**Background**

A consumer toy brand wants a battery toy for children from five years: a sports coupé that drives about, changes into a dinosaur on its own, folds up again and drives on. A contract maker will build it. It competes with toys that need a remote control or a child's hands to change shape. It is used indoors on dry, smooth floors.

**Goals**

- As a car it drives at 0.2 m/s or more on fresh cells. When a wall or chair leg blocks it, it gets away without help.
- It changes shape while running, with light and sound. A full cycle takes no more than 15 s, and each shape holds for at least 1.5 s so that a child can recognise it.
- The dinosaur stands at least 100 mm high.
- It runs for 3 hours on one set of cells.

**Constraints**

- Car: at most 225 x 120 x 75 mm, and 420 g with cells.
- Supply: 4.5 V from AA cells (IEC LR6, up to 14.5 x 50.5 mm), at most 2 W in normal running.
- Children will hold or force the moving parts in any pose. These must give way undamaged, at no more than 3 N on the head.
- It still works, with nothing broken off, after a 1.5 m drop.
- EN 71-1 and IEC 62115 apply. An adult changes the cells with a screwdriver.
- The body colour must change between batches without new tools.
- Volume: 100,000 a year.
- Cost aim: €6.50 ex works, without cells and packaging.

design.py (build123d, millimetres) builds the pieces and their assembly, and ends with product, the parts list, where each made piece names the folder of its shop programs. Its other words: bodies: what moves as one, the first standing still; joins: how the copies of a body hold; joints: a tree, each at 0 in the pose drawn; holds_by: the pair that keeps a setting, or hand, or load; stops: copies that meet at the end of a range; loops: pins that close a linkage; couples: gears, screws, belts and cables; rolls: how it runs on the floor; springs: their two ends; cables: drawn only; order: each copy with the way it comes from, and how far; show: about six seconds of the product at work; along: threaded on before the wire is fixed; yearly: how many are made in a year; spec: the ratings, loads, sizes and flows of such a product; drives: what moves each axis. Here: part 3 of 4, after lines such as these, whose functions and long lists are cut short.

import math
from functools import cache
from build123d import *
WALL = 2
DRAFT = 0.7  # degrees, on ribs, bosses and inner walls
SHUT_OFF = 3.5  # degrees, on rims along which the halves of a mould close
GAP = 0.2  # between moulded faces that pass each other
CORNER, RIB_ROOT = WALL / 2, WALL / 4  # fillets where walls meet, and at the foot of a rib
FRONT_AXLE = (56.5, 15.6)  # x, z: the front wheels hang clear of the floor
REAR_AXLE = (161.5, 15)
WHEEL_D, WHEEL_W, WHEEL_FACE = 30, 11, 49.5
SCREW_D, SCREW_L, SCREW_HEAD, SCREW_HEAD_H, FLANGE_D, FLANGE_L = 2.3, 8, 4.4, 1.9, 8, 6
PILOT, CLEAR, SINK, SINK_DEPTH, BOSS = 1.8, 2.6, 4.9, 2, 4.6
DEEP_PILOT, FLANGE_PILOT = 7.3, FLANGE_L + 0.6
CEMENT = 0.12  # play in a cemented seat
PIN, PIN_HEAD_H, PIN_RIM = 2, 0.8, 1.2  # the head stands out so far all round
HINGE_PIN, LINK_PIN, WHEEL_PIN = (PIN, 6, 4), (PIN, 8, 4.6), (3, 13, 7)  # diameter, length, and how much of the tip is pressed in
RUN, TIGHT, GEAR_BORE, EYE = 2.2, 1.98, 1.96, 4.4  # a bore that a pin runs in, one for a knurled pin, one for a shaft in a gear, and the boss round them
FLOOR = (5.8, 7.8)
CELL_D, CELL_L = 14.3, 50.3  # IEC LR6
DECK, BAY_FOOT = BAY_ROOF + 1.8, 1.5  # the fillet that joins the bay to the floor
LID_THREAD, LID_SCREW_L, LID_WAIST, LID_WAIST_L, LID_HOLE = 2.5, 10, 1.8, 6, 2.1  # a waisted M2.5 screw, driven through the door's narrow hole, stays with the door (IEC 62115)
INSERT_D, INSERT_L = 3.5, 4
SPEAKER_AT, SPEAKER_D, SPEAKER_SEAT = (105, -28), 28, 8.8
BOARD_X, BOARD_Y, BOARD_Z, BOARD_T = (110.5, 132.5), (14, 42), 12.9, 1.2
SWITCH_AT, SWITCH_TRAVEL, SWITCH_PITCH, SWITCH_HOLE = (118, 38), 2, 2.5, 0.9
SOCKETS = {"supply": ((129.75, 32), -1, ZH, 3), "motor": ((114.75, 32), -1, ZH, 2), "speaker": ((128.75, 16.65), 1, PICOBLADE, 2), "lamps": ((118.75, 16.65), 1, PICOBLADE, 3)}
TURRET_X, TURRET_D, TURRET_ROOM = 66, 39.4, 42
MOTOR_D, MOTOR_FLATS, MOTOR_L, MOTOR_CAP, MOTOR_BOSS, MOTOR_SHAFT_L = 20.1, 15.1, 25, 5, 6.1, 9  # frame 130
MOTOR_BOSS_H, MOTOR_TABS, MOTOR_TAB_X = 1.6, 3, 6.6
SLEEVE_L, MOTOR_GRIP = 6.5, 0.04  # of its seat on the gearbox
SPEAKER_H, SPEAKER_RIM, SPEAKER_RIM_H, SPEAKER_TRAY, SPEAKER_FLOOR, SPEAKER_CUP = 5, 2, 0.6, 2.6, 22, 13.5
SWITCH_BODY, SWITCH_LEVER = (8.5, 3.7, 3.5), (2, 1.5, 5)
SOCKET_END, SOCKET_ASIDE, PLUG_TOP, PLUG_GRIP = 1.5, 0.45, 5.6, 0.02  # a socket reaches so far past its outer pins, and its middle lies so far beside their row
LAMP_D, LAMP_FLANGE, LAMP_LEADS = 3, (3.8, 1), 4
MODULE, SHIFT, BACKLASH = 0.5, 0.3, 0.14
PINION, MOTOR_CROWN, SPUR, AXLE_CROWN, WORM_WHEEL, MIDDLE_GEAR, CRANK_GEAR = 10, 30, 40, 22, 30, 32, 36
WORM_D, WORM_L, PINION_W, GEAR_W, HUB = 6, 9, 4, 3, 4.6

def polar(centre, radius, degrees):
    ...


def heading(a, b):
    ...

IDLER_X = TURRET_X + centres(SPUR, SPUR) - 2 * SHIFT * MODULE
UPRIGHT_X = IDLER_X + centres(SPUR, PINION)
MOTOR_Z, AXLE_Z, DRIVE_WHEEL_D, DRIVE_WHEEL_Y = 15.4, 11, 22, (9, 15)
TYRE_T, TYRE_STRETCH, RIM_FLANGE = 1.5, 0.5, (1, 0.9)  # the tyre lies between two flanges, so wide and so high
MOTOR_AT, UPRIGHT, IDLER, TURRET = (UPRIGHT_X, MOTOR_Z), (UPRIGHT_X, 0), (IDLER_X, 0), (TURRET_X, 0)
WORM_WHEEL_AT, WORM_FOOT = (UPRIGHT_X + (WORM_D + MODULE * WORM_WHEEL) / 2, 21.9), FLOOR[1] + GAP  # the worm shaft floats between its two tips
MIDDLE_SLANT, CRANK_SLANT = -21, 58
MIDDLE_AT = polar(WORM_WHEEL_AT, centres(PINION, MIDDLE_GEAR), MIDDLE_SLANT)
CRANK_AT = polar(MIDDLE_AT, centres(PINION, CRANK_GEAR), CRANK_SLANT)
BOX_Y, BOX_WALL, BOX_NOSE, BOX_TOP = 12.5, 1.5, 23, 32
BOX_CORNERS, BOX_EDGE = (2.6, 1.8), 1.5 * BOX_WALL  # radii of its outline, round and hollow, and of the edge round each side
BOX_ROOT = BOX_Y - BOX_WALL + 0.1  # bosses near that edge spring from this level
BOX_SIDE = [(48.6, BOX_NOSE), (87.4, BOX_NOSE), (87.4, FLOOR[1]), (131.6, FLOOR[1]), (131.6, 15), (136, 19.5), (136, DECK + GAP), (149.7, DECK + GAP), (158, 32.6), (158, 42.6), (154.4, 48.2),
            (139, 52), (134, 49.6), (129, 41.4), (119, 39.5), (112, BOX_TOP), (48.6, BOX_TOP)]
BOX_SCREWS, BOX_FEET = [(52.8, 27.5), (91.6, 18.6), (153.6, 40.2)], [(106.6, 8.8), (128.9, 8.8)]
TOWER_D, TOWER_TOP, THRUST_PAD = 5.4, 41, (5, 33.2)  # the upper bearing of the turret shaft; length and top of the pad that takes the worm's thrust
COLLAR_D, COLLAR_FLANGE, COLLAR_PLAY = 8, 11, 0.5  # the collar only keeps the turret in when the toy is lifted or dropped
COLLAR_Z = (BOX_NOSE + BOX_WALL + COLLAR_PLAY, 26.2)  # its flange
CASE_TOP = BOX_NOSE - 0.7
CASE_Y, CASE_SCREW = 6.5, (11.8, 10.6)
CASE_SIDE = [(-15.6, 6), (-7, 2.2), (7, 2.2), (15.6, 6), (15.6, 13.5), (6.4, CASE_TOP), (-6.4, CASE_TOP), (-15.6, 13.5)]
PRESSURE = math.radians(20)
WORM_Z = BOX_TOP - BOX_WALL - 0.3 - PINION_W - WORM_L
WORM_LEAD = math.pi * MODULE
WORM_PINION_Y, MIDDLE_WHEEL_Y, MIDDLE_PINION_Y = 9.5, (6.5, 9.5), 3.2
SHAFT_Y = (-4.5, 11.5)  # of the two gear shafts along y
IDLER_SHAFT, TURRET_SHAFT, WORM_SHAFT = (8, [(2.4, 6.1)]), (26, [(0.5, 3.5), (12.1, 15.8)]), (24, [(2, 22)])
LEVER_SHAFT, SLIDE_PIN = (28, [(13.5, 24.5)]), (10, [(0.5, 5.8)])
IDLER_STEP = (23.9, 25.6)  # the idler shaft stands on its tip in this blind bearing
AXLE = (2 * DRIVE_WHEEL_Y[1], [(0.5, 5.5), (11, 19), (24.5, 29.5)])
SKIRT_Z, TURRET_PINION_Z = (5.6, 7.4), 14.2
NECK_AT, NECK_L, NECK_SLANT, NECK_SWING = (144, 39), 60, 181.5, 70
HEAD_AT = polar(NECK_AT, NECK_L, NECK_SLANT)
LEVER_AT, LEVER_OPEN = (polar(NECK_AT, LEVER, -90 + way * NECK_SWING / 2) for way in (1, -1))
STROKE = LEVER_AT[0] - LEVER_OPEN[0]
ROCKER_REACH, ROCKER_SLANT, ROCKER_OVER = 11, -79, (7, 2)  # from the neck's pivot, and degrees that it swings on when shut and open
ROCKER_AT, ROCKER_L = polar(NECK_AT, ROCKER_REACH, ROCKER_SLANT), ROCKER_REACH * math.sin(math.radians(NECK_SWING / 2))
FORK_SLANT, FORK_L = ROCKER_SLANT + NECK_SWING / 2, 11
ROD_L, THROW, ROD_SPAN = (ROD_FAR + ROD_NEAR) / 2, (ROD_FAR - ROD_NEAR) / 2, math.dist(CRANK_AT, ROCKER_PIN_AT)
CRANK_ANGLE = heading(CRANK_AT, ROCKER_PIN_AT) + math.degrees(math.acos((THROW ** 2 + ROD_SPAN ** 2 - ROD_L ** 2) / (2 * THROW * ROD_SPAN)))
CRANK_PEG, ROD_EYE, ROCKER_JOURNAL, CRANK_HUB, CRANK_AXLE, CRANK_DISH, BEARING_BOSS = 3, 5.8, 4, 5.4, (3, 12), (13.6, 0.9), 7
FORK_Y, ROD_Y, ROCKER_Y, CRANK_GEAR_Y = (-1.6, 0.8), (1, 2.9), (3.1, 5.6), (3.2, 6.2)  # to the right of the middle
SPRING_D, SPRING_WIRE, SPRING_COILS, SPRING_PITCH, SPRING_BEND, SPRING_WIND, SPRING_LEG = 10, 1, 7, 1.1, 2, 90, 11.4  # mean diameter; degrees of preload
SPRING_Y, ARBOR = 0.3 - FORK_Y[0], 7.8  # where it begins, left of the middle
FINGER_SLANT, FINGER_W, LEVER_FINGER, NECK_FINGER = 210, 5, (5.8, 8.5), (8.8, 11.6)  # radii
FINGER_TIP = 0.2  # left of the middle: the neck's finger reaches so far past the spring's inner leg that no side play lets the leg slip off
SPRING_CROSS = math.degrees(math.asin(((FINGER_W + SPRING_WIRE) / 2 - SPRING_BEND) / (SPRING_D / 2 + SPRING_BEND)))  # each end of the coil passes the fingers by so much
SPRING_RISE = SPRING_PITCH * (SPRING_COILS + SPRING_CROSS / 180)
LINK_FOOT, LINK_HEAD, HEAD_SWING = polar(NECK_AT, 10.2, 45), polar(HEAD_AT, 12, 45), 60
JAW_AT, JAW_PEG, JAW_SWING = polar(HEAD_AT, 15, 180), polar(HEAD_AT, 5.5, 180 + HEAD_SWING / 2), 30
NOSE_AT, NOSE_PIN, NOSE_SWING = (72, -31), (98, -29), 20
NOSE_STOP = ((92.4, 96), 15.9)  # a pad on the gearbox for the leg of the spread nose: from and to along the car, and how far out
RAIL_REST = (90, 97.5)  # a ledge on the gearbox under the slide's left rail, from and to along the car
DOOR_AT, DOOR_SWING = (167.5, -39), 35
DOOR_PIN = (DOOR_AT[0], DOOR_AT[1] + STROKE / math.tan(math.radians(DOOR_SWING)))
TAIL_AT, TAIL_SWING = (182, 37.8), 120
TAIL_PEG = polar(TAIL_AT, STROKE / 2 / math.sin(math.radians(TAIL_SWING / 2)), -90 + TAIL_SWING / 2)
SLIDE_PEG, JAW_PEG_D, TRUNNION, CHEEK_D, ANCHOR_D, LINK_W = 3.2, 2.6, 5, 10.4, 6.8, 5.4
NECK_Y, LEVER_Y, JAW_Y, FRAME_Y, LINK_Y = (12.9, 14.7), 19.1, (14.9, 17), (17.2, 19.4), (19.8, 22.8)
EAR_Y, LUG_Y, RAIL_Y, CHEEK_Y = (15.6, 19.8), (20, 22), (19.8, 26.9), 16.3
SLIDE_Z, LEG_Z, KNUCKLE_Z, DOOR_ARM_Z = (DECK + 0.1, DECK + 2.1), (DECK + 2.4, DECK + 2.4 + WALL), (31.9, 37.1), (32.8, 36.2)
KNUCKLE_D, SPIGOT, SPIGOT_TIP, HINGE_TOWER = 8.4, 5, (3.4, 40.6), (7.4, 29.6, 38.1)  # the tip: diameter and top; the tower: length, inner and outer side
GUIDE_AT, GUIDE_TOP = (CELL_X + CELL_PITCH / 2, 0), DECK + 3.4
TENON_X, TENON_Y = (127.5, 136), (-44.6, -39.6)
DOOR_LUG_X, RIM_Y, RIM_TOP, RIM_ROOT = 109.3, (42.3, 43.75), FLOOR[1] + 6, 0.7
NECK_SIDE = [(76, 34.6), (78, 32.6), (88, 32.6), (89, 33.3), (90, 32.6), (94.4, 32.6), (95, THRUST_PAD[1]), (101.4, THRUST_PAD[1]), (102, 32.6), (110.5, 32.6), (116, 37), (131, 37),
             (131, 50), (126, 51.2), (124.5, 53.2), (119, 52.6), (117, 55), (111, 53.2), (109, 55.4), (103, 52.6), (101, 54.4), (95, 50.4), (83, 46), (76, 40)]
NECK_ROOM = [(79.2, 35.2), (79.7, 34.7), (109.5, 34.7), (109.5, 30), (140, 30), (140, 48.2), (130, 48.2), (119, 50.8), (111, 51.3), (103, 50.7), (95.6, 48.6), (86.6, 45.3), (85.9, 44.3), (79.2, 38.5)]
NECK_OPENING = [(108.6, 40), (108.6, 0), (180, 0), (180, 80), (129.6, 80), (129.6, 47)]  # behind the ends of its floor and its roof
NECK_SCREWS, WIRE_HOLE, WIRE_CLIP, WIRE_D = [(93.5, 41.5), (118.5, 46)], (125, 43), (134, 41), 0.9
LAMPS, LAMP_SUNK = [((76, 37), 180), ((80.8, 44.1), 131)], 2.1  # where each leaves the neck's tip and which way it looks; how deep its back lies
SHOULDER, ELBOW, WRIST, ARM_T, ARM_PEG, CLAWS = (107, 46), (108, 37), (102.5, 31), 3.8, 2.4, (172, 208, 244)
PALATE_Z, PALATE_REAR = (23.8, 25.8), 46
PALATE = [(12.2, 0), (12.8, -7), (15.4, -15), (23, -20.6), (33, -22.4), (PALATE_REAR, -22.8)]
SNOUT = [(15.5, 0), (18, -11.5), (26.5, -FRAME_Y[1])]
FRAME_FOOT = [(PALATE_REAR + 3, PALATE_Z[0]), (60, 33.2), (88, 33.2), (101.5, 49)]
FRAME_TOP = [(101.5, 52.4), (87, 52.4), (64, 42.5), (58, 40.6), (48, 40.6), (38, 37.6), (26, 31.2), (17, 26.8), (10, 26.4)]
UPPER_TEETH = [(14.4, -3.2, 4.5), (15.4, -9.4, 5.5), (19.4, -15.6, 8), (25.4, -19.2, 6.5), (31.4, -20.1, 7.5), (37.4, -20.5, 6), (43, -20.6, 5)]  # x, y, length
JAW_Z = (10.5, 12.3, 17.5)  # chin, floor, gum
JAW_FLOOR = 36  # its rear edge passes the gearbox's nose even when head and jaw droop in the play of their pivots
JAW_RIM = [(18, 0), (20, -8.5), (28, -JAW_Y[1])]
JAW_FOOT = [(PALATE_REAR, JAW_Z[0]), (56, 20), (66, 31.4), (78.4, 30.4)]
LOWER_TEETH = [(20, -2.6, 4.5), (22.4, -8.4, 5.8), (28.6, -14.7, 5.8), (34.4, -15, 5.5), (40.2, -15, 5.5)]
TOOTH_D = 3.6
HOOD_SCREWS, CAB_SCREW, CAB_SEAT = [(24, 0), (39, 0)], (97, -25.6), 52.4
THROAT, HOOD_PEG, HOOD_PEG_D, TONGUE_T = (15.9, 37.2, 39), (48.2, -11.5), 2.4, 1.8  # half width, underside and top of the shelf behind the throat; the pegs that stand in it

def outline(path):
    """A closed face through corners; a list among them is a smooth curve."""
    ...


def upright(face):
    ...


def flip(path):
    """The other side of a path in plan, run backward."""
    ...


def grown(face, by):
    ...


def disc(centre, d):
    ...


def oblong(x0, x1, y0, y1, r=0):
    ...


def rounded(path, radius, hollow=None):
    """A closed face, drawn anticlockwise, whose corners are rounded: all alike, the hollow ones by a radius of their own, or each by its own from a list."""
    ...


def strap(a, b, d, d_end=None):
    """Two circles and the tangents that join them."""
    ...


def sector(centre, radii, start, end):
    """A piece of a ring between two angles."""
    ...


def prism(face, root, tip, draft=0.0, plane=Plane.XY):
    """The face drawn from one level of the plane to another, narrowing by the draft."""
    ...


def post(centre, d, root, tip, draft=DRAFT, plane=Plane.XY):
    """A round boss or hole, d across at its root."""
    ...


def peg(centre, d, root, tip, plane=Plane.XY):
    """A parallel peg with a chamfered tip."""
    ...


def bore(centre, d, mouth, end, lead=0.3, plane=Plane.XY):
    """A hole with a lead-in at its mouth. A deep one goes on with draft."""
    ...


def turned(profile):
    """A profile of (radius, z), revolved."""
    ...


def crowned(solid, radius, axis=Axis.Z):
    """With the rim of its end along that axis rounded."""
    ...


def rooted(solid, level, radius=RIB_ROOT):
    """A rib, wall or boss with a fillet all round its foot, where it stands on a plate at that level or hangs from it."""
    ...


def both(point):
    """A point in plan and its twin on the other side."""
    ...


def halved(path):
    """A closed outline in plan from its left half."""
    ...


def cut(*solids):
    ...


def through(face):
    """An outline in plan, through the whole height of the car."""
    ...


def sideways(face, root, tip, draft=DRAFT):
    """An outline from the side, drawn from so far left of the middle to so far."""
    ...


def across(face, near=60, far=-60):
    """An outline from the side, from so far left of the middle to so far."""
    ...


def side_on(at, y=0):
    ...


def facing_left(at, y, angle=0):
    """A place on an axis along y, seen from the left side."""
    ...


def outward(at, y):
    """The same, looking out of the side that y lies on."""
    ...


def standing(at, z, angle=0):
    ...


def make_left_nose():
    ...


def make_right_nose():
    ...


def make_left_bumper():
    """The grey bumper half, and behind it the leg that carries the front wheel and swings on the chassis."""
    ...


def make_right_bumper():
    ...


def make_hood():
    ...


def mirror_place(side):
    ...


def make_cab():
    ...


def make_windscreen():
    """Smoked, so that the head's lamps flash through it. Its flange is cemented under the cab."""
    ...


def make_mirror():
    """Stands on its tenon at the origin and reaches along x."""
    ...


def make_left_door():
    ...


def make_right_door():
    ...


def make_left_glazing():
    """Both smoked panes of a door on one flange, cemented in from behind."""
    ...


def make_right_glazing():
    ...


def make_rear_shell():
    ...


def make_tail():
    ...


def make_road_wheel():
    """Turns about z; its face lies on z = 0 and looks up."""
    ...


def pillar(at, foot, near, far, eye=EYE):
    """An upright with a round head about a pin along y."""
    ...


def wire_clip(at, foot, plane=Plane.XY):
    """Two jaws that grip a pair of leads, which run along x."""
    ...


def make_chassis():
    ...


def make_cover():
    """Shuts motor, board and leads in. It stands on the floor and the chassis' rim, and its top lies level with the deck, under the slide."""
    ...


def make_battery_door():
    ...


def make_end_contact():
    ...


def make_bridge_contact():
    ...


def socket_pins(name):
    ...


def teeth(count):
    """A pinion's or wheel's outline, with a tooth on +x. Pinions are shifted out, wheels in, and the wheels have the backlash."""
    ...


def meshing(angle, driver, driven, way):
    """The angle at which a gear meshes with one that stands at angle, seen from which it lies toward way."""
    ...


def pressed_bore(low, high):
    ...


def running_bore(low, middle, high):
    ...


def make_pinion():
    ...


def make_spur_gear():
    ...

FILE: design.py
def make_worm():
    """One start, right-handed; a groove crosses +x at z = 0. Its pitch line lies out by the wheel's shift."""
    tip, root, line = WORM_D / 2 + MODULE * (0.8 + SHIFT), WORM_D / 2 - MODULE * (1.25 - SHIFT), WORM_D / 2 + MODULE * SHIFT
    half = lambda r: WORM_LEAD / 4 + 0.03 + (r - line) * math.tan(PRESSURE)
    with BuildPart() as worm:
        Cylinder(tip, WORM_L, align=(Align.CENTER, Align.CENTER, Align.MIN))
        section = Plane.XZ * outline([(root, -half(root)), (tip + 0.2, -half(tip + 0.2)), (tip + 0.2, half(tip + 0.2)), (root, half(root))])
        groove = Solid.sweep(section, Wire([Edge.make_helix(WORM_LEAD, WORM_LEAD, WORM_D / 2)]), is_frenet=True).rotate(Axis.Z, 90).translate((0, 0, WORM_LEAD / 4))
        cut(*[groove.translate((0, 0, k * WORM_LEAD)) for k in range(-1, 6)])
        for end, way in ((0, 1), (WORM_L, -1)):  # the thread runs out at a plain neck
            cut(turned([(root - 0.1, end - way), (root - 0.1, end + way * 0.6), (tip + 0.5, end + way * 1.2), (tip + 0.5, end - way)]))
        cut(*pressed_bore(0, WORM_L))
    return worm.part


def make_worm_wheel():
    with BuildPart() as gear:
        with BuildSketch(Plane.XY.offset(-GEAR_W / 2)):
            add(teeth(WORM_WHEEL))
        extrude(amount=GEAR_W)
        with BuildSketch(Plane.XY.offset(-GEAR_W / 2)):
            add(teeth(PINION))
        extrude(amount=GEAR_W / 2 - WORM_PINION_Y)
        cut(*running_bore(-WORM_PINION_Y, -GEAR_W / 2, GEAR_W / 2))
    return gear.part


def make_middle_gear():
    with BuildPart() as gear:
        with BuildSketch(Plane.XY.offset(-MIDDLE_WHEEL_Y[1])):
            add(teeth(MIDDLE_GEAR))
        extrude(amount=GEAR_W)
        with BuildSketch(Plane.XY.offset(-MIDDLE_WHEEL_Y[0])):
            add(teeth(PINION))
        extrude(amount=MIDDLE_WHEEL_Y[0] - MIDDLE_PINION_Y)
        cut(*running_bore(-MIDDLE_WHEEL_Y[1], -MIDDLE_WHEEL_Y[0], -MIDDLE_PINION_Y))
    return gear.part


def make_crank_gear():
    """Its crank pin lies on +x."""
    face, back, end = -CRANK_GEAR_Y[0], -CRANK_GEAR_Y[1], -MIDDLE_WHEEL_Y[1]
    with BuildPart() as gear:
        with BuildSketch(Plane.XY.offset(back)):
            add(teeth(CRANK_GEAR))
        extrude(amount=GEAR_W)
        with BuildSketch(Plane.XY.offset(back)):  # web
            Circle(CRANK_DISH[0] / 2)
        extrude(amount=CRANK_DISH[1], mode=Mode.SUBTRACT)
        add([post((0, 0), CRANK_HUB, face - 0.5, end), peg((THROW, 0), CRANK_PEG, face, -ROD_Y[0])])
        cut(*[bore((0, 0), CRANK_AXLE[0] + 0.12, mouth, (face + end) / 2, 0.2) for mouth in (face, end)])
    return gear.part


def make_rocker():
    """Its pin lies on +x, and passes through the rod into the fork."""
    with BuildPart() as rocker:
        with BuildSketch(Plane.XY.offset(-ROCKER_Y[1])):
            add(strap((0, 0), (ROCKER_L, 0), ROCKER_JOURNAL + 0.2, ROD_EYE - 0.4))
        extrude(amount=ROCKER_Y[1] - ROCKER_Y[0])
        add([peg((0, 0), ROCKER_JOURNAL, -ROCKER_Y[1], GAP - BOX_Y), peg((ROCKER_L, 0), CRANK_PEG, -ROCKER_Y[0], -FORK_Y[0])])
    return rocker.part


def finger(radii, root, tip, corner):
    """One of the two fingers between the overload spring's legs, on +x."""
    face = (sector((0, 0), radii, -60, 60) & oblong(0, 20, -FINGER_W / 2, FINGER_W / 2)).face()
    face = upright(face.fillet_2d(corner, face.vertices().sort_by(Axis.X)[:2]))
    return prism(face, root, tip, 0.55)


def fork_slot(more=0):
    """It runs a little way into the arbor, which clears the tip of the rocker's pin."""
    slot = strap(polar((0, 0), ROCKER_REACH - ROCKER_L - 0.4, FORK_SLANT), polar((0, 0), FORK_L + 1, FORK_SLANT), CRANK_PEG + 0.15 + 2 * more)
    return prism(slot, -FORK_Y[1], 0.4 + more - FORK_Y[0])


def make_lift_lever():
    """The fork that the rocker drives, with the arbor and the finger for the overload spring."""
    plate, end, origin = -FORK_Y[0], BOX_Y - BOX_WALL - 0.3, (0, 0)
    with BuildPart() as lever:
        with BuildSketch(Plane.XY.offset(-FORK_Y[1])):
            add(strap(origin, polar(origin, FORK_L, FORK_SLANT), SPRING_D + SPRING_WIRE, CRANK_PEG + 3.6))
            add(disc(origin, 2 * FORK_L), mode=Mode.INTERSECT)
            add(strap(origin, polar(origin, LEVER_FINGER[1] - 2.6, FINGER_SLANT), SPRING_D + SPRING_WIRE, FINGER_W + 2) & disc(origin, 2 * LEVER_FINGER[1]))
        extrude(amount=FORK_Y[1] - FORK_Y[0])
        add([post(origin, ARBOR, plate, end), finger(LEVER_FINGER, plate, end, SPRING_BEND - SPRING_WIRE / 2).rotate(Axis.Z, FINGER_SLANT)])
        cut(fork_slot(), *pressed_bore(-FORK_Y[1], end))
    return lever.part


def spring_leg(side):
    """The wire's middle from an end of the coil round its bend to the leg's tip."""
    centre = polar((0, 0), SPRING_D / 2 + SPRING_BEND, side * SPRING_CROSS)
    start, middle, end = (polar(centre, SPRING_BEND, side * angle) for angle in (180 + SPRING_CROSS, 135, 90))
    return Wire([Edge.make_three_point_arc(start, middle, end), Edge.make_line(end, (SPRING_LEG, end[1]))])


def make_overload_spring():
    """Its legs lie along +x."""
    with BuildPart() as spring:
        with BuildSketch():
            Circle((SPRING_D + SPRING_WIRE) / 2)
            Circle((SPRING_D - SPRING_WIRE) / 2, mode=Mode.SUBTRACT)
        extrude(amount=SPRING_RISE + SPRING_WIRE)
        for side, z in ((-1, 0), (1, SPRING_RISE)):
            path = spring_leg(side).translate((0, 0, z + SPRING_WIRE / 2))
            with BuildSketch(Plane(path @ 0, z_dir=path % 0)):
                Circle(SPRING_WIRE / 2 - 0.01)
            sweep(path=path)
    return spring.part


def bar(length, wide, thick, eye, hole):
    with BuildPart() as link:
        with BuildSketch():
            add(strap((0, 0), (length, 0), wide))
            with Locations((0, 0), (length, 0)):
                Circle(eye / 2)
                Circle(hole / 2, mode=Mode.SUBTRACT)
        extrude(amount=thick)
    return link.part


def make_rod():
    return bar(ROD_L, 3.4, ROD_Y[1] - ROD_Y[0], ROD_EYE, CRANK_PEG + 0.15)


def make_levelling_link():
    return bar(math.dist(LINK_FOOT, LINK_HEAD), LINK_W, LINK_Y[1] - LINK_Y[0], LINK_W + 0.8, RUN)


# ---------------------------------------------------------------- gearbox and turret


def screw_seat(at, outside, slack=0, sunk=0.5):
    """In the half that takes the head: a counterbore, and a socket for the other half's boss, which may be slack along the car."""
    add(post(at, SINK + 2.4, outside - sunk, outside - 4.6, plane=Plane.XZ))
    cut(post(at, SINK, outside - SINK_DEPTH, outside + 0.1, 0, Plane.XZ), post(at, CLEAR, outside - 5, outside, 0, Plane.XZ), bore(at, BOSS + 0.1, outside - 4.6, outside - 3.6, plane=Plane.XZ))
    if slack:
        cut(sideways(strap((at[0] - slack, at[1]), (at[0] + slack, at[1]), BOSS + 0.12), outside - 4.7, outside - 3.6, 0))


def screw_boss(at, outside, other):
    """In the half that takes the thread: a boss that reaches into that socket, cored from outside."""
    tip = 3.6 - other
    add(post(at, BOSS, tip, outside - 0.5, -DRAFT, Plane.XZ))
    cut(bore(at, PILOT, tip, tip + DEEP_PILOT - 0.3, plane=Plane.XZ), post(at, 2.6, outside + 0.01, tip + DEEP_PILOT + 0.9, plane=Plane.XZ))


def shaft_boss(at, face, end):
    """Holds a gear's shaft, and the gear at its face."""
    add(post(at, 4.2, face, BOX_Y - 0.5, -DRAFT, Plane.XZ))
    cut(bore(at, PIN + (0.13 if end - face > 2.5 * PIN else 0.05), face, end, plane=Plane.XZ))
    if end < BOX_Y - 3:
        cut(post(at, 2.2, BOX_Y + 0.01, end + 1.2, plane=Plane.XZ))


def gearbox_room():
    return crowned(sideways(grown(rounded(BOX_SIDE, *BOX_CORNERS), -BOX_WALL), 0, BOX_Y - BOX_WALL, 0.55), BOX_WALL / 2, -Axis.Y)

def gearbox_half():
    """What both halves share, drawn on the left."""
    side, seat, (pad, pad_top) = rounded(BOX_SIDE, *BOX_CORNERS), LINK_Y[0] - GAP, THRUST_PAD
    with BuildPart() as half:
        add(crowned(sideways(side, 0, BOX_Y, 0.55), BOX_EDGE, -Axis.Y))
        # The anchor of a levelling link, which also stops the raised neck, and the pad over the worm
        add(post(LINK_FOOT, ANCHOR_D + 0.04, BOX_Y - BOX_EDGE, seat, 0.55, Plane.XZ) & sideways(grown(side, -0.03), 0, seat, 0.55))
        add(sideways(oblong(UPRIGHT_X - pad / 2, UPRIGHT_X + pad / 2, BOX_TOP - BOX_EDGE - 0.5, pad_top), 0, BOX_Y, 0.55))
        cut(gearbox_room())
        add([peg(NECK_AT, TRUNNION, BOX_Y, CHEEK_Y, Plane.XZ), post(NECK_AT, ARBOR, BOX_Y - 0.5, BOX_Y - BOX_WALL - 0.1, plane=Plane.XZ)])
        cut(bore(NECK_AT, RUN - 0.05, BOX_Y - BOX_WALL - 0.1, LEVER_SHAFT[0] / 2 + 0.15, plane=Plane.XZ))
        cut(bore(LINK_FOOT, TIGHT, seat, seat - LINK_PIN[2] - 0.3, plane=Plane.XZ))
        add(sideways(oblong(*NOSE_STOP[0], *LEG_Z), BOX_Y - 0.1, NOSE_STOP[1]))
        for x, y in BOX_FEET:
            add(sideways(oblong(x - 2.2, x + 2.2, FLOOR[1] + 0.5, FLOOR[0] + SCREW_L + 1.6), BOX_ROOT, y - 2.2) & sideways(grown(side, -BOX_WALL / 2), 0, BOX_Y, 0))
            cut(bore((x, -y), PILOT, FLOOR[1] + 0.1, FLOOR[0] + SCREW_L + 0.6))
        # Tower for the turret shaft, with a gusset each way
        add(post(TURRET, TOWER_D, BOX_TOP - 0.5, TOWER_TOP, 0) & through(oblong(0, 200, -BOX_Y, 0)))
        add(sideways(outline([(TURRET_X - 7, BOX_TOP - 0.5), (TURRET_X + 7, BOX_TOP - 0.5), (TURRET_X + 2.4, TOWER_TOP - 1), (TURRET_X - 2.4, TOWER_TOP - 1)]), 0, 1.2, 0))
        add(prism(outline([(-1, BOX_TOP - 0.5), (BOX_EDGE - BOX_Y, BOX_TOP - 0.5), (-2.4, TOWER_TOP - 1), (-1, TOWER_TOP - 1)]), 60, 72, plane=Plane.YZ) & sideways(oblong(TURRET_X - 0.8, TURRET_X + 0.8, 30, 45), 0, BOX_Y))
        add(sideways(oblong(IDLER_X - 2.4, IDLER_X + 2.4, BOX_NOSE + 1, IDLER_STEP[1]), BOX_ROOT, 0, 0.55))
        cut(post(TURRET, COLLAR_D + 2 * COLLAR_PLAY, BOX_NOSE - 1, BOX_NOSE + 3, 0))
        cut(post(TURRET, RUN, BOX_TOP - 3, TOWER_TOP + 1, 0), post(IDLER, RUN, IDLER_STEP[0], BOX_TOP + 1, 0), post(UPRIGHT, RUN, 5, WORM_FOOT + WORM_SHAFT[0] + 0.02, 0))
    return half.part


def rail_rest():
    """It keeps the slide's left pin up in the nose's slot, as the cover does the right one. Its web ends on the chassis' rim."""
    (front, rear), foot = RAIL_REST, RIM_TOP - GAP
    section = [(front, DECK - WALL), (rear - WALL, DECK - WALL), (rear - WALL, foot), (rear, foot), (rear, DECK), (front, DECK)]
    return sideways(rounded(section, [0, CORNER, 0, 0, CORNER, 0]), BOX_Y - 0.1, RIM_Y[1], 0.55)


def make_left_gearbox():
    half_finger = math.degrees(math.asin((FINGER_W / 2 + 0.5) / NECK_FINGER[0]))
    with BuildPart() as half:
        add([gearbox_half(), rail_rest()])
        add(sideways(oblong(BOX_SIDE[0][0] + 1, BOX_SCREWS[0][0], BOX_NOSE + 1, BOX_TOP - 1), BOX_ROOT, BOX_Y - 4.6))  # fills the corners round the front screw
        for at, slack in zip(BOX_SCREWS, (0.25, 0, 0.3)):  # the middle one, beside the upright shafts, locates the halves
            screw_seat(at, BOX_Y, slack, BOX_Y - BOX_ROOT)
        shaft_boss(WORM_WHEEL_AT, GEAR_W / 2 + GAP, 0.1 - SHAFT_Y[0])
        shaft_boss(MIDDLE_AT, GAP - MIDDLE_PINION_Y, 0.1 - SHAFT_Y[0])
        ring = post(CRANK_AT, 2 * THROW + 2.4, BOX_Y - BOX_WALL, GAP - ROD_Y[0]) - post(CRANK_AT, 2 * THROW - GAP, GAP - ROD_Y[0], BOX_Y)
        add(Plane.XZ * rooted(ring, BOX_Y - BOX_WALL))  # it keeps the rod on the crank pin
        cut(sideways(sector(NECK_AT, (NECK_FINGER[0] - 0.4, NECK_FINGER[1] + 0.4), FINGER_SLANT - NECK_SWING - half_finger, FINGER_SLANT + half_finger), BOX_Y - 2.4, BOX_Y + 0.1, 0))
    return half.part


def motor_outline(play=0):
    return upright((disc((0, 0), MOTOR_D + 2 * play) & oblong(-20, 20, -MOTOR_FLATS / 2 - play, MOTOR_FLATS / 2 + play)).face())


def make_right_gearbox():
    (axle, length), face = CRANK_AXLE, MIDDLE_WHEEL_Y[1] + GAP
    with BuildPart() as half:
        add(gearbox_half())
        # A hood and two claws grip the motor's can
        sleeve = sideways(motor_outline(1.4).translate(MOTOR_AT), BOX_Y - BOX_EDGE, BOX_Y + SLEEVE_L) - gearbox_room()
        add([sleeve & sideways(oblong(0, 200, *span), BOX_Y - BOX_EDGE, BOX_Y + 8) for span in ((MOTOR_Z + 4.4, 40), (FLOOR[1] + 0.8, MOTOR_Z - 4.6))])
        cut(sideways(motor_outline(-MOTOR_GRIP).translate(MOTOR_AT), BOX_Y, BOX_Y + 2.5, 0), sideways(motor_outline().translate(MOTOR_AT), BOX_Y + 2.5, BOX_Y + 8, -1))
        cut(post(MOTOR_AT, MOTOR_BOSS + 0.2, BOX_Y - 2, BOX_Y + 1, 0, Plane.XZ))
        for (x, z), way, half_high in zip(BOX_SCREWS, (-1, -1, 1), (3.4, 1.7, 1.7)):  # webs to the end walls
            add(sideways(oblong(*sorted((x + way * 3.3, x - way * 0.6)), z - half_high, z + half_high), BOX_ROOT, 0))
        for at in BOX_SCREWS:
            screw_boss(at, BOX_Y, BOX_Y)
        shaft_boss(WORM_WHEEL_AT, WORM_PINION_Y + GAP, SHAFT_Y[1] + 0.05)
        shaft_boss(MIDDLE_AT, face, SHAFT_Y[1] + 0.05)
        add([post(CRANK_AT, BEARING_BOSS, BOX_Y - 0.5, end, plane=Plane.XZ) for end in (face, CRANK_GEAR_Y[0] + GAP + length)])
        add(post(ROCKER_AT, BEARING_BOSS, BOX_ROOT, ROCKER_Y[1] + 0.1, plane=Plane.XZ))
        cut(bore(CRANK_AT, axle - 0.05, face, CRANK_GEAR_Y[0] + GAP + length + 0.1, plane=Plane.XZ), bore(ROCKER_AT, ROCKER_JOURNAL + 0.24, ROCKER_Y[1] + 0.1, ROCKER_Y[1] + 0.4, 0.2, Plane.XZ))
        cut(post(ROCKER_AT, ROCKER_JOURNAL + 0.24, ROCKER_Y[1] + 0.4, BOX_Y + 0.1, 0.55, Plane.XZ))
    return mirror(half.part, Plane.XZ)


def make_turret_half():
    """Turns about z. Two of them, one turned round, close over the axle and swivel on the steel turret shaft."""
    side, (flange, top), (x, z) = rounded(CASE_SIDE, 1.2), COLLAR_Z, CASE_SCREW
    left, bearing = through(oblong(-30, 30, -30, 0)), TURRET_PINION_Z + PINION_W + GAP
    with BuildPart() as half:
        add(sideways(side, 0, CASE_Y, 0.55))
        add(sideways(oblong(-30, 30, *SKIRT_Z), 0, TURRET_D / 2 + 1, 0.55) & post((0, 0), TURRET_D, 0, 10, 0) - through(outline([(-11, -8.4), (11, -8.4), (11.4, -21), (-11.4, -21)])))
        cut(sideways(grown(side, -BOX_WALL) & oblong(-20, 20, 0, bearing), 0, CASE_Y - BOX_WALL, 0.55))
        cut(sideways(strap(*[(way * 4.4, (bearing + CASE_TOP) / 2) for way in (1, -1)], 1.4), CASE_Y + 0.1, 2.6))  # coring beside the upright bearing
        add(turned([(0, CASE_TOP - 1), (COLLAR_D / 2, CASE_TOP - 1), (COLLAR_D / 2, flange), (COLLAR_FLANGE / 2, flange + 0.05), (COLLAR_FLANGE / 2, top - 0.15), (0, top + 0.05)]) & left)
        add(post((0, AXLE_Z), 5, CASE_Y - 0.5, DRIVE_WHEEL_Y[0] - GAP, plane=Plane.XZ))
        cut(post((0, 0), RUN - 0.05, bearing - 1, 30, 0), post((0, AXLE_Z), RUN - 0.08, 4, 10, 0, Plane.XZ))
        screw_seat((x, z), CASE_Y)
        screw_boss((-x, z), CASE_Y, CASE_Y)
    return half.part


def make_drive_wheel():
    wide, r, (flange, high) = DRIVE_WHEEL_Y[1] - DRIVE_WHEEL_Y[0], DRIVE_WHEEL_D / 2 - TYRE_T, RIM_FLANGE
    groove = [(r + high, 0), (r + high, flange - 0.04), (r, flange), (r, wide - flange), (r + high, wide - flange + 0.04), (r + high, wide - 0.4), (r + high - 0.4, wide)]
    with BuildPart() as wheel:
        add(turned([(0, 0), *groove, (r - 1.3, wide), (r - 1.45, 1.5), (2.6, 1.5), (2.5, wide), (0, wide)]))
        cut(*pressed_bore(0, wide))
    return wheel.part


def make_tyre():
    wide, r = DRIVE_WHEEL_Y[1] - DRIVE_WHEEL_Y[0] - 2 * RIM_FLANGE[0], DRIVE_WHEEL_D / 2
    with BuildPart() as tyre:
        with BuildSketch(Plane.XZ):
            add(outline([(r - TYRE_T - TYRE_STRETCH, 0), [(r - 0.4, 0), (r, wide / 2), (r - 0.4, wide)], (r - TYRE_T - TYRE_STRETCH, wide)]))
        revolve(axis=Axis.Z)
    return tyre.part


# ---------------------------------------------------------------- dinosaur and linkage

def lamp_place(at, way):
    """On a lamp's back, looking along it."""
    looks = polar((0, 0), 1, way)
    return Plane(side_on(polar(at, -LAMP_SUNK, way)), (looks[1], 0, -looks[0]), side_on(looks)).location


def lamp_seat(more=0):
    """Half of it lies in each half of the neck, which close on the lamp's flange."""
    r, flange, (_, high) = LAMP_D / 2 + 0.06 + more, LAMP_FLANGE[0] / 2 + 0.06 + more, LAMP_FLANGE
    return turned([(0, -2), (r + 0.06, -2), (r + 0.06, -0.05 - more), (flange, -0.03 - more), (flange, high + 0.03 + more), (r, high + 0.05 + more), (r, 3), (0, 3)])


def neck_half():
    """What both halves share, drawn on the left: the scaled chest, the cheek on its pivot, and the lever under it."""
    with BuildPart() as half:
        add(sideways(outline(NECK_SIDE), 0, NECK_Y[1]))
        cut(sideways(outline(NECK_ROOM), 0, NECK_Y[0]), sideways(outline(NECK_OPENING), 0, NECK_Y[0], SHUT_OFF))
        with BuildSketch(Plane.XZ.offset(NECK_Y[0])):
            add([strap(NECK_AT, (126.4, 41.9), CHEEK_D, 9), strap(NECK_AT, LEVER_AT, CHEEK_D, 6.6), strap(NECK_AT, polar(NECK_AT, NECK_FINGER[0] + 0.4, FINGER_SLANT), CHEEK_D, FINGER_W + 2.6)])
        extrude(amount=CHEEK_Y - NECK_Y[0])
        add(post(LEVER_AT, 5.2, CHEEK_Y, LEVER_Y, plane=Plane.XZ))
        cut(*[bore(LEVER_AT, TIGHT, mouth, CHEEK_Y, 0.2, Plane.XZ) for mouth in (LEVER_Y, NECK_Y[0])])
        add([post(HEAD_AT, EYE, NECK_Y[1], FRAME_Y[0] - 0.1, 0, Plane.XZ), post(JAW_PEG, JAW_PEG_D, NECK_Y[1], JAW_Y[1], 0, Plane.XZ)])
        add([peg(at, ARM_PEG, NECK_Y[1], NECK_Y[1] + 3, Plane.XZ) for at in (SHOULDER, ELBOW)])
        cut(bore(NECK_AT, TRUNNION + GAP, NECK_Y[0], CHEEK_Y, plane=Plane.XZ), bore(HEAD_AT, TIGHT, FRAME_Y[0] - 0.1, NECK_Y[0] - 0.1, plane=Plane.XZ))
        cut(*[lamp_place(*lamp) * lamp_seat() for lamp in LAMPS])
    return half.part


def make_left_neck():
    fork_room = prism(oblong(0, 20, 0, FINGER_W), 0, SPRING_Y - 0.1, DRAFT)  # a step in the finger's tip, where the lift lever's fork passes when the spring gives
    with BuildPart() as half:
        add(neck_half())
        for at in NECK_SCREWS:
            screw_seat(at, NECK_Y[1])
        add(facing_left(NECK_AT, 0, FINGER_SLANT) * (finger(NECK_FINGER, NECK_Y[0], FINGER_TIP, 0.4) - fork_room))  # it reaches into the gearbox
    return half.part


def make_right_neck():
    with BuildPart() as half:
        add(neck_half())
        for at in NECK_SCREWS:
            screw_boss(at, NECK_Y[1], NECK_Y[1])
        cut(post(WIRE_HOLE, LAMP_FLANGE[0] + 1, 12, 17, 0, Plane.XZ))  # the lamps are threaded through it on their leads
        add(wire_clip(WIRE_CLIP, CHEEK_Y, Plane.XZ))
    return mirror(half.part, Plane.XZ)


def make_arm():
    """The same on both sides: it lies about its middle plane, z = 0, in the place that it has on the neck."""
    limbs = [(strap(SHOULDER, ELBOW, 7.4, 6), ARM_T / 2), (strap(ELBOW, WRIST, 5.6, 4.6), ARM_T / 2 - 0.3), *[(strap(WRIST, polar(WRIST, 5.6, way), 2.6, 1.3), 0.8 + 0.1 * k) for k, way in enumerate(CLAWS)]]
    with BuildPart() as arm:
        for face, high in limbs:
            add([prism(face, 0, way * high, 14) for way in (1, -1)])
        cut(*[post(at, ARM_PEG + CEMENT, -3, 3, 0) for at in (SHOULDER, ELBOW)])
    return arm.part


def fang(at, root, length, way):
    """Blunt enough to pass the sharp point test of EN 71-1."""
    tip = root + way * length
    return turned([(0, root - way * 0.2), (TOOTH_D / 2, root - way * 0.2), (TOOTH_D / 2 - 0.02, root), [(TOOTH_D / 2 - 0.4, root + way * length / 2), (0.85, tip - way * 0.4), (0.6, tip)], (0, tip)]).translate((*at, 0))


def rim(front, rear, thick):
    """A U-shaped wall in plan, round the front and open behind."""
    outer = [*front, (rear, front[-1][1])]
    inner = [(front[0][0] + thick, 0), (front[1][0] + thick * 0.9, front[1][1] + thick * 0.4), (front[2][0] + thick * 0.4, front[2][1] + thick), (rear, front[-1][1] + thick)]
    return halved([*outer, *inner[::-1]])


def throat():
    """From the side: it rises from the palate and turns back into a shelf."""
    (_, under, top), x, palate = THROAT, PALATE_REAR, PALATE_Z[1]
    path = [(x - 4, palate - 1.5), (x, palate - 1.5), (x + 0.5, under), (x + 9, under), (x + 9, top), (x - 1.6, top), (x - WALL, palate), (x - 4, palate)]
    return rounded(path, [0, 0, CORNER, 0, 0, WALL, CORNER, 0])


def make_head_frame():
    (half, under, top), profile = THROAT, across(outline([(10, PALATE_Z[0]), *FRAME_FOOT, *FRAME_TOP]))
    palate, wall = outline([flip(PALATE)[:-1] + PALATE]), prism(rim(SNOUT, 103, FRAME_Y[1] - FRAME_Y[0]), PALATE_Z[0], CAB_SEAT + 1, 0.55)
    with BuildPart() as frame:
        add(prism(palate, *PALATE_Z))
        add([wall & profile, rooted(wall & across(oblong(0, 110, PALATE_Z[1], PALATE_Z[1] + 2)), PALATE_Z[1], CORNER - 0.1) & through(palate) & profile])
        add([fang(at, PALATE_Z[0], length, -1) for x, y, length in UPPER_TEETH for at in both((x, y))])
        # Throat, with the shelf that the cab's tongues lie on
        add(across(throat()) & prism(oblong(30, 80, -half, half), PALATE_Z[0], top, SHUT_OFF))
        add(prism(oblong(PALATE_REAR - 0.4, PALATE_REAR + 8.8, -0.8, 0.8), under + 0.2, BOX_TOP + 0.1, DRAFT))  # rests on the gearbox when the car is shut
        for side in (1, -1):
            tab = outline([(CAB_SCREW[0] - 5.5, side * 18), (CAB_SCREW[0] - 3, side * 29.2), (CAB_SCREW[0] + 3, side * 29.2), (CAB_SCREW[0] + 4.4, side * 18)])
            face, level = FRAME_Y[1] - (CAB_SEAT - WALL - PALATE_Z[0]) * math.tan(math.radians(0.55)), CAB_SEAT - WALL
            section = [(17, CAB_SEAT), (17, level - 1.2), (face, level - 1.2), (face, level - 0.04), (30, level + 0.07), (30, CAB_SEAT)]
            add(through(tab) & prism(rounded([(side * y, z) for y, z in section], [0, 0, 0, CORNER, 0, 0]), 80, 110, plane=Plane.YZ))
            cut(*[post(at, RUN, side * 16, side * 21, 0, Plane.XZ) for at in (HEAD_AT, JAW_AT)])
            add(post(LINK_HEAD, LINK_W, side * (FRAME_Y[0] + 1), side * (LINK_Y[0] - GAP), 0, Plane.XZ))
            add(pillar(LINK_HEAD, FRAME_FOOT[2][1], *sorted((side * (FRAME_Y[0] + 1), side * (NECK_Y[1] + GAP)), reverse=True), LINK_W) & profile)
            cut(bore(LINK_HEAD, TIGHT, side * (LINK_Y[0] - GAP), side * (NECK_Y[1] + GAP), plane=Plane.XZ))
        cut(*[post(at, CLEAR, 50, 55, 0) for at in both(CAB_SCREW)], *[post(at, CLEAR, 23, 27, 0) for at in HOOD_SCREWS], *[bore(at, HOOD_PEG_D + 0.1, top, under, 0.2) for at in both(HOOD_PEG)])
    return frame.part


def jaw_slot():
    way = heading(JAW_AT, JAW_PEG)
    return strap(polar(JAW_AT, 9.2, way), polar(JAW_AT, 16, way), JAW_PEG_D + GAP)


def make_jaw():
    chin, floor, gum = JAW_Z
    way = heading(JAW_AT, JAW_PEG)
    profile = outline([(10, chin), *JAW_FOOT, polar(JAW_AT, 12.2, way - 12), polar(JAW_AT, 12.3, way), polar(JAW_AT, 12.2, way + 16), (JAW_AT[0] + 1, JAW_AT[1] + 3.4), (JAW_AT[0] - 2.6, JAW_AT[1] + 2.8),
                       (58, 33), (49, 23.4), (44, gum), (10, gum)])
    with BuildPart() as jaw:
        add(prism(halved([*JAW_RIM, (JAW_FLOOR, JAW_RIM[-1][1]), (JAW_FLOOR, 0)]), chin, floor, 0.55))
        add(prism(rim(JAW_RIM, 84, JAW_Y[1] - JAW_Y[0]), chin, 42, 0.55) & across(profile))
        for x, y, length in LOWER_TEETH:
            for at in both((x, y)):
                add([post(at, TOOTH_D + 0.2, chin, gum + 0.1), fang(at, gum + 0.2, length, 1)])
        add(prism(strap((27, 0), (JAW_FLOOR - 6, 0), 8, 11), floor - 0.1, floor + 1.2, 30))  # tongue
        for side in (1, -1):
            add(pillar(JAW_AT, JAW_AT[1] - 4, *((JAW_Y[1] - 1, 12.7) if side > 0 else (-12.7, 1 - JAW_Y[1]))))
            cut(bore(JAW_AT, TIGHT, side * (JAW_Y[1] - 0.25), side * 12.5, plane=Plane.XZ))
        cut(across(jaw_slot()))
    return jaw.part


def make_slide():
    """Lies on the battery bay. The neck's pins move it, and it moves the nose halves, the doors and the tail."""
    (inner, outer), (low, high), end, front = RAIL_Y, SLIDE_Z, TAIL_PEG[0] + 5.8, GUIDE_AT[0] - 4.6
    with BuildPart() as slide:
        with BuildSketch(Plane.XY.offset(low)):
            add(halved([(front, 0), (front, -BOX_Y - 4.4), (front - 3, -inner), (NOSE_PIN[0] + 6, -inner), (NOSE_PIN[0] - 3.2, NOSE_PIN[1] + 3), (NOSE_PIN[0] - 3.2, NOSE_PIN[1] - 3), (NOSE_PIN[0] + 4, NOSE_PIN[1] - 3),
                        (NOSE_PIN[0] + 14, -outer), (end, -outer), (end, -LUG_Y[0] - 0.3), (TAIL_AT[0] - 6, -LUG_Y[0] - 0.3), (TAIL_AT[0] - 6, -12), (GUIDE_AT[0] + STROKE + 5, -6), (GUIDE_AT[0] + STROKE + 5, 0)]))
        extrude(amount=high - low)
        add(prism(strap(GUIDE_AT, (GUIDE_AT[0] + STROKE, 0), 9) & oblong(GUIDE_AT[0] - 2.2, 200, -5, 5), high, GUIDE_TOP - GAP))
        for side in (1, -1):
            add(prism(oblong(NOSE_PIN[0] + 14, TAIL_PEG[0] - 4, *sorted((side * (outer - 1.7), side * (outer - 0.1)))), high, high + 2.6, DRAFT))  # rib
            for (x, z), d, near, far, foot in ((LEVER_AT, PIN, inner + 0.1, inner + 3.1, 3.2), (TAIL_PEG, SLIDE_PEG, LUG_Y[1] + 0.6, outer - 0.2, 4)):  # a notch between two buttresses
                for way in (1, -1):
                    notch = d / 2 + 0.06
                    buttress = outline([(x + way * notch, high), (x + way * (notch + foot), high), (x + way * (notch + 1.5), z + 1), (x + way * (notch + 0.1), z + 1)])
                    add(across(buttress) & prism(oblong(x - 9, x + 9, *sorted((side * near, side * far))), high, z + 2, 0.55))
            add([post((NOSE_PIN[0], side * NOSE_PIN[1]), SLIDE_PEG, high, LEG_Z[1] + 0.6), post((DOOR_PIN[0], side * DOOR_PIN[1]), SLIDE_PEG + 2, high, DOOR_ARM_Z[0] - GAP)])
            add(post((DOOR_PIN[0], side * DOOR_PIN[1]), SLIDE_PEG, DOOR_ARM_Z[0] - GAP, DOOR_ARM_Z[1] + 0.3))
            add(prism(oblong(DOOR_PIN[0] - 1.9, DOOR_PIN[0] + 1.9, *sorted((side * (outer - 3.2), side * (outer - 1)))), high, high + 2.6))
            cut(post((DOOR_PIN[0], side * DOOR_PIN[1]), 2, low, DOOR_ARM_Z[0] - 2))
        cut(prism(strap((GUIDE_AT[0] - 0.3, 0), (GUIDE_AT[0] + STROKE + 0.3, 0), BOSS + GAP + 0.06), GUIDE_TOP, low, 0.55))
    return slide.part


def make_door_lever():
    """The door's goose-neck hinge and its slot; turned over, it serves the other door. It lies about z = 0."""
    (x, y), half = DOOR_AT, (DOOR_ARM_Z[1] - DOOR_ARM_Z[0]) / 2
    reach, knuckle = math.hypot(STROKE, DOOR_PIN[1] - y), (KNUCKLE_Z[1] - KNUCKLE_Z[0]) / 2
    with BuildPart() as lever:
        with BuildSketch(Plane.XY.offset(-half)):
            add(outline([(TENON_X[0], TENON_Y[0]), (TENON_X[1], TENON_Y[0]), (TENON_X[1], TENON_Y[1] + 0.1), (138, TENON_Y[1] + 0.1), (140, -28.2), (143, -26.9), (152, -32.7), (x, y - 2),
                         (x, y + 9), (152, -20), (141, -19.9), (133.5, -23),
                         (TENON_X[0] - 1, TENON_Y[1] + 2), (TENON_X[0] - 1, TENON_Y[1] + 0.1), (TENON_X[0], TENON_Y[1] + 0.1)]))
            add(strap(DOOR_AT, (x, y + reach), 6.4, 7.6))
            add(strap((x, DOOR_PIN[1] - 0.3), (x, y + reach + 0.3), SLIDE_PEG + GAP), mode=Mode.SUBTRACT)
        extrude(amount=2 * half)
        add([post(DOOR_AT, KNUCKLE_D, 0, way * knuckle, 0) for way in (1, -1)])
        cut(*[bore(DOOR_AT, SPIGOT + 0.15, way * knuckle, 0, 0.2) for way in (1, -1)])
    return lever.part


def pin(d, length, grip):
    """Cold headed; the stretch that grips is knurled. The head bears on z = 0."""
    with BuildPart() as headed:
        with BuildSketch(Plane.XZ):
            add(outline(pin_profile(d, length)))
        revolve(axis=Axis.Z)
    return headed.part


def pin_profile(d, length):
    r, head = d / 2, d / 2 + PIN_RIM
    return [(0, -length), (r - 0.3, -length), (r, 0.3 - length), (r, 0), (head, 0), (head, PIN_HEAD_H - 0.3), (head - 0.3, PIN_HEAD_H), (0, PIN_HEAD_H)]


def shaft_profile(length, d=PIN):
    return [(0, 0), (d / 2 - 0.2, 0), (d / 2, 0.2), (d / 2, length - 0.2), (d / 2 - 0.2, length), (0, length)]


def shaft(length, d=PIN):
    with BuildPart() as wire:
        with BuildSketch(Plane.XZ):
            add(outline(shaft_profile(length, d)))
        revolve(axis=Axis.Z)
    return wire.part


def make_idler_shaft():
    return shaft(IDLER_SHAFT[0])


def make_turret_shaft():
    return shaft(TURRET_SHAFT[0])


def make_worm_shaft():
    return shaft(WORM_SHAFT[0])


def make_axle():
    return shaft(AXLE[0])


def make_lever_shaft():
    return shaft(LEVER_SHAFT[0])


def make_slide_pin():
    return shaft(SLIDE_PIN[0])


def make_hinge_pin():
    return pin(*HINGE_PIN)


def make_link_pin():
    return pin(*LINK_PIN)


def make_wheel_pin():
    return pin(*WHEEL_PIN)


# ---------------------------------------------------------------- bought parts

def revolved(profile):
    with BuildPart() as part:
        with BuildSketch(Plane.XZ):
            add(outline(profile))
        revolve(axis=Axis.Z)
    return part.part


def screw(head, length):
    """Thread-forming, with a pan head on a flange of this diameter."""
    r, pan = SCREW_D / 2, SCREW_HEAD / 2
    flange = [(head / 2, 0), (head / 2, 0.6), (pan, 0.6)] if head > SCREW_HEAD else [(pan, 0)]
    with BuildPart() as part:
        add(revolved([(0, -length), (0.25, -length), (r, 0.8 * SCREW_D - length), (r, 0), *flange, [(pan, 1.1), (pan - 0.2, 1.65), (pan - 0.75, SCREW_HEAD_H)], (0, SCREW_HEAD_H)]))
        with BuildSketch(Plane.XY.offset(SCREW_HEAD_H)):  # cross recess
            Rectangle(2.4, 0.5)
            Rectangle(0.5, 2.4)
        extrude(amount=-1, mode=Mode.SUBTRACT)
    return part.part


def make_screw():
    return screw(SCREW_HEAD, SCREW_L)


def make_flange_screw():
    return screw(FLANGE_D, FLANGE_L)


def make_gear_shaft():
    return shaft(SHAFT_Y[1] - SHAFT_Y[0])


def make_crank_axle():
    return shaft(*CRANK_AXLE[::-1])


def make_door_screw():
    """Captive: its waist turns freely in the door, and its thread can't drop back through."""
    r, waist, head = LID_THREAD / 2, LID_WAIST / 2, LID_THREAD
    with BuildPart() as part:
        add(revolved([(0, -LID_SCREW_L), (waist, -LID_SCREW_L), (r, 0.3 - LID_SCREW_L), (r, -LID_WAIST_L), (waist, -LID_WAIST_L), (waist, 0), (head, 0), [(head, 0.9), (head - 0.3, 1.6), (head - 1, 2.1)], (0, 2.1)]))
        with BuildSketch(Plane.XY.offset(2.1)):  # cross recess
            Rectangle(2.8, 0.6)
            Rectangle(0.6, 2.8)
        extrude(amount=-1.2, mode=Mode.SUBTRACT)
    return part.part


def make_insert():
    return revolved([(LID_THREAD / 2, 0), (INSERT_D / 2, 0), (INSERT_D / 2, -INSERT_L), (LID_THREAD / 2, -INSERT_L)])


def make_cell():
    r, shoulder = CELL_D / 2, CELL_L - 1.3
    return revolved([(0, 0), (r - 0.4, 0), (r, 0.5), (r, shoulder - 0.5), (r - 0.4, shoulder), (2.55, shoulder), (2.55, CELL_L), (0, CELL_L)])


def make_lamp():
    r, flange, high = LAMP_D / 2, LAMP_FLANGE[0] / 2, LAMP_FLANGE[1]
    with BuildPart() as lamp:
        add(revolved([(0, 0), (flange, 0), (flange, high), (r, high), (r, 3.7)] + [polar((0, 3.7), r, 15 * k) for k in range(1, 6)] + [(0, 3.7 + r)]))
        with GridLocations(2.5, 1, 2, 1):
            Box(0.5, 0.5, LAMP_LEADS, align=(Align.CENTER, Align.CENTER, Align.MAX))
    return lamp.part


def make_motor():
    top = Align.CENTER, Align.CENTER, Align.MAX
    with BuildPart() as motor:
        add(prism(motor_outline(), 0, MOTOR_CAP - MOTOR_L))
        fillet(motor.faces().sort_by(Axis.Z)[-1].edges(), 0.9)
        add(prism(motor_outline(-0.5), MOTOR_CAP - MOTOR_L, -MOTOR_L))  # end cap
        Cylinder(MOTOR_BOSS / 2, MOTOR_BOSS_H, align=(Align.CENTER, Align.CENTER, Align.MIN))
        Cylinder(PIN / 2 + 0.02, 2 * MOTOR_BOSS_H + 2, mode=Mode.SUBTRACT)
        with Locations((0, 0, -MOTOR_L)):
            Cylinder(MOTOR_BOSS / 2, MOTOR_TABS / 2, align=top)  # rear bearing
            with GridLocations(2 * MOTOR_TAB_X, 1, 2, 1):
                Box(0.4, 2, MOTOR_TABS, align=top)  # terminals
    return motor.part


def make_motor_shaft():
    with BuildPart() as spindle:
        with Locations((0, 0, MOTOR_SHAFT_L)):
            Cylinder(PIN / 2, MOTOR_SHAFT_L + MOTOR_BOSS_H + 0.9, align=(Align.CENTER, Align.CENTER, Align.MAX))
        chamfer(spindle.edges().group_by(Axis.Z)[-1], 0.2)
    return spindle.part


def make_capacitor():
    """A ceramic disc whose leads reach along x to the motor's terminals."""
    with BuildPart() as capacitor:
        with Locations((0, 2, 0)):
            Cylinder(2.2, 1.6)
        fillet(capacitor.edges().filter_by(GeomType.CIRCLE), 0.6)
        Box(2 * MOTOR_TAB_X - 0.4, 0.5, 0.5)
    return capacitor.part

def make_speaker():
    """Basket, magnet and solder tags; the rim lies on z = 0."""
    r, lip, floor, cup = SPEAKER_D / 2, SPEAKER_D / 2 - SPEAKER_RIM, SPEAKER_FLOOR / 2, SPEAKER_CUP / 2
    with BuildPart() as basket:
        add(revolved([(0, -SPEAKER_TRAY), (floor, -SPEAKER_TRAY), (lip - 0.8, -SPEAKER_RIM_H), (lip, -SPEAKER_RIM_H), (lip, 0), (r, 0), (r, -SPEAKER_RIM_H - 0.5), (lip - 0.3, -SPEAKER_RIM_H - 0.5),
                      (floor + 0.4, -SPEAKER_TRAY - 0.5), (cup, -SPEAKER_TRAY - 0.5), (cup, 0.5 - SPEAKER_H), (cup - 0.5, -SPEAKER_H), (0, -SPEAKER_H)]))
        with PolarLocations((cup + floor) / 2, 6, 30):
            Cylinder(1.1, 20, mode=Mode.SUBTRACT)
        with Locations(((cup + floor) / 2, 0, -SPEAKER_TRAY - 0.8)), GridLocations(1, 2.8, 1, 2):
            Box(3.4, 2, 0.8)
    return basket.part


def make_speaker_cone():
    lip, coil, low = SPEAKER_D / 2 - SPEAKER_RIM - 0.02, 0.36 * SPEAKER_CUP, 0.6 - SPEAKER_TRAY
    line = lambda up: [(lip, up - SPEAKER_RIM_H), (lip - 2.8, up - SPEAKER_RIM_H), (coil, up + low), (coil / 2, up + low + 0.9), (0, up + low + 1.2)]
    return revolved(line(0) + line(0.25)[::-1])


def make_switch():
    long, wide, high = SWITCH_BODY
    with BuildPart() as body:
        Box(long, wide, high, align=(Align.CENTER, Align.CENTER, Align.MIN))
        with Locations((0, 0, high)):
            Box(SWITCH_LEVER[0] + SWITCH_TRAVEL + 0.04, SWITCH_LEVER[1] + 0.2, 2, mode=Mode.SUBTRACT)
        with Locations((0, 0, -1.2)), GridLocations(SWITCH_PITCH, 1, 3, 1):
            Box(0.6, 0.4, 4)
    return body.part


def make_switch_lever():
    with BuildPart() as lever:
        with Locations((-SWITCH_TRAVEL / 2, 0, SWITCH_BODY[2] - 0.95)):
            Box(*SWITCH_LEVER[:2], SWITCH_LEVER[2] + 0.95, align=(Align.CENTER, Align.CENTER, Align.MIN))
    return lever.part


def socket_body(name):
    _, _, (pitch, _, wide, high), ways = SOCKETS[name]
    return (ways - 1) * pitch + 2 * SOCKET_END, wide, high


def socket_place(name):
    (x0, y), *_, (x1, _) = socket_pins(name)
    return standing(((x0 + x1) / 2, y + SOCKET_ASIDE), BOARD_TOP)


def plug_outline(name, grip=0):
    long, wide, _ = socket_body(name)
    return [oblong(0.5 - grip - long / 2, long / 2 - 0.5 + grip, 0.5 - wide / 2, wide / 2 - 0.5), oblong(-0.5, 0.5, -wide / 2, 0)]  # with its key


def socket(name):
    _, _, (pitch, hole, _, _), ways = SOCKETS[name]
    with BuildPart() as header:
        Box(*socket_body(name), align=(Align.CENTER, Align.CENTER, Align.MIN))
        cut(*[prism(face, 1.2, PLUG_TOP) for face in plug_outline(name)])
        with Locations((0, -SOCKET_ASIDE, -1.2)), GridLocations(pitch, 1, ways, 1):
            Cylinder(hole / 2 - 0.1, 3.4)
    return header.part


def plug(name):
    long, wide, high = socket_body(name)
    with BuildPart() as housing:
        add([prism(face, 1.2, PLUG_TOP) for face in plug_outline(name, PLUG_GRIP)])
        add(prism(oblong(-long / 2, long / 2, -wide / 2, wide / 2), high + 0.3, PLUG_TOP))
    return housing.part


def make_supply_socket():
    return socket("supply")


def make_supply_plug():
    return plug("supply")


def make_motor_socket():
    return socket("motor")


def make_motor_plug():
    return plug("motor")


def make_speaker_socket():
    return socket("speaker")


def make_speaker_plug():
    return plug("speaker")


def make_lamp_socket():
    return socket("lamps")


def make_lamp_plug():
    return plug("lamps")


# ---------------------------------------------------------------- assembly

SIDES = (-1, 1)  # left, right
MIDDLE_ANGLE = meshing(CRANK_ANGLE, CRANK_GEAR, PINION, CRANK_SLANT + 180)
WORM_WHEEL_ANGLE = meshing(MIDDLE_ANGLE, MIDDLE_GEAR, PINION, MIDDLE_SLANT + 180)
WORM_ANGLE = 360 * (WORM_Z - WORM_WHEEL_AT[1]) / WORM_LEAD + WORM_WHEEL * (WORM_WHEEL_ANGLE - 180)
IDLER_ANGLE = meshing(0, PINION, SPUR, 180)
BOARD_TOP, LEVER_Z = BOARD_Z + BOARD_T, sum(DOOR_ARM_Z) / 2
END_PLAY = 0.1  # under the head of a pin

if __name__ == "__main__":
    wheel, wing_mirror, pinion, spur_gear, turret_half, drive_wheel, tyre = make_road_wheel(), make_mirror(), make_pinion(), make_spur_gear(), make_turret_half(), make_drive_wheel(), make_tyre()
    arm, door_lever, end_contact, bridge_contact, hinge_pin, wheel_pin = make_arm(), make_door_lever(), make_end_contact(), make_bridge_contact(), make_hinge_pin(), make_wheel_pin()
    link, link_pin, slide_pin = make_levelling_link(), make_link_pin(), make_slide_pin()
    pan_screw, flange_screw, gear_shaft, cell, lamp = make_screw(), make_flange_screw(), make_gear_shaft(), make_cell(), make_lamp()
    assembly = Compound(children=[
        Location() * make_chassis(),  # Chassis-1
        Location() * make_battery_door(),  # Battery door-1
        Location() * make_cover(),  # Cover-1
        Location() * make_left_nose(),  # Left nose-1
        Location() * make_right_nose(),  # Right nose-1
        Location() * make_left_bumper(),  # Left bumper-1
        Location() * make_right_bumper(),  # Right bumper-1
        Location() * make_hood(),  # Hood-1
        Location() * make_cab(),  # Cab-1
        Location() * make_windscreen(),  # Windscreen-1
        Location() * make_left_door(),  # Left door-1
        Location() * make_right_door(),  # Right door-1
        Location() * make_left_glazing(),  # Left glazing-1
        Location() * make_right_glazing(),  # Right glazing-1
        Location() * make_rear_shell(),  # Rear shell-1
        Location() * make_tail(),  # Tail-1
        *[mirror_place(side) * wing_mirror for side in SIDES],  # Mirror
        *[outward(axle, side * WHEEL_FACE) * wheel for axle in (FRONT_AXLE, REAR_AXLE) for side in SIDES],  # Road wheel
        Location() * make_left_gearbox(),  # Left gearbox-1
        Location() * make_right_gearbox(),  # Right gearbox-1
        facing_left(MOTOR_AT, BOX_Y) * make_motor(),  # Motor-1
        facing_left(MOTOR_AT, BOX_Y) * make_motor_shaft(),  # Motor shaft-1
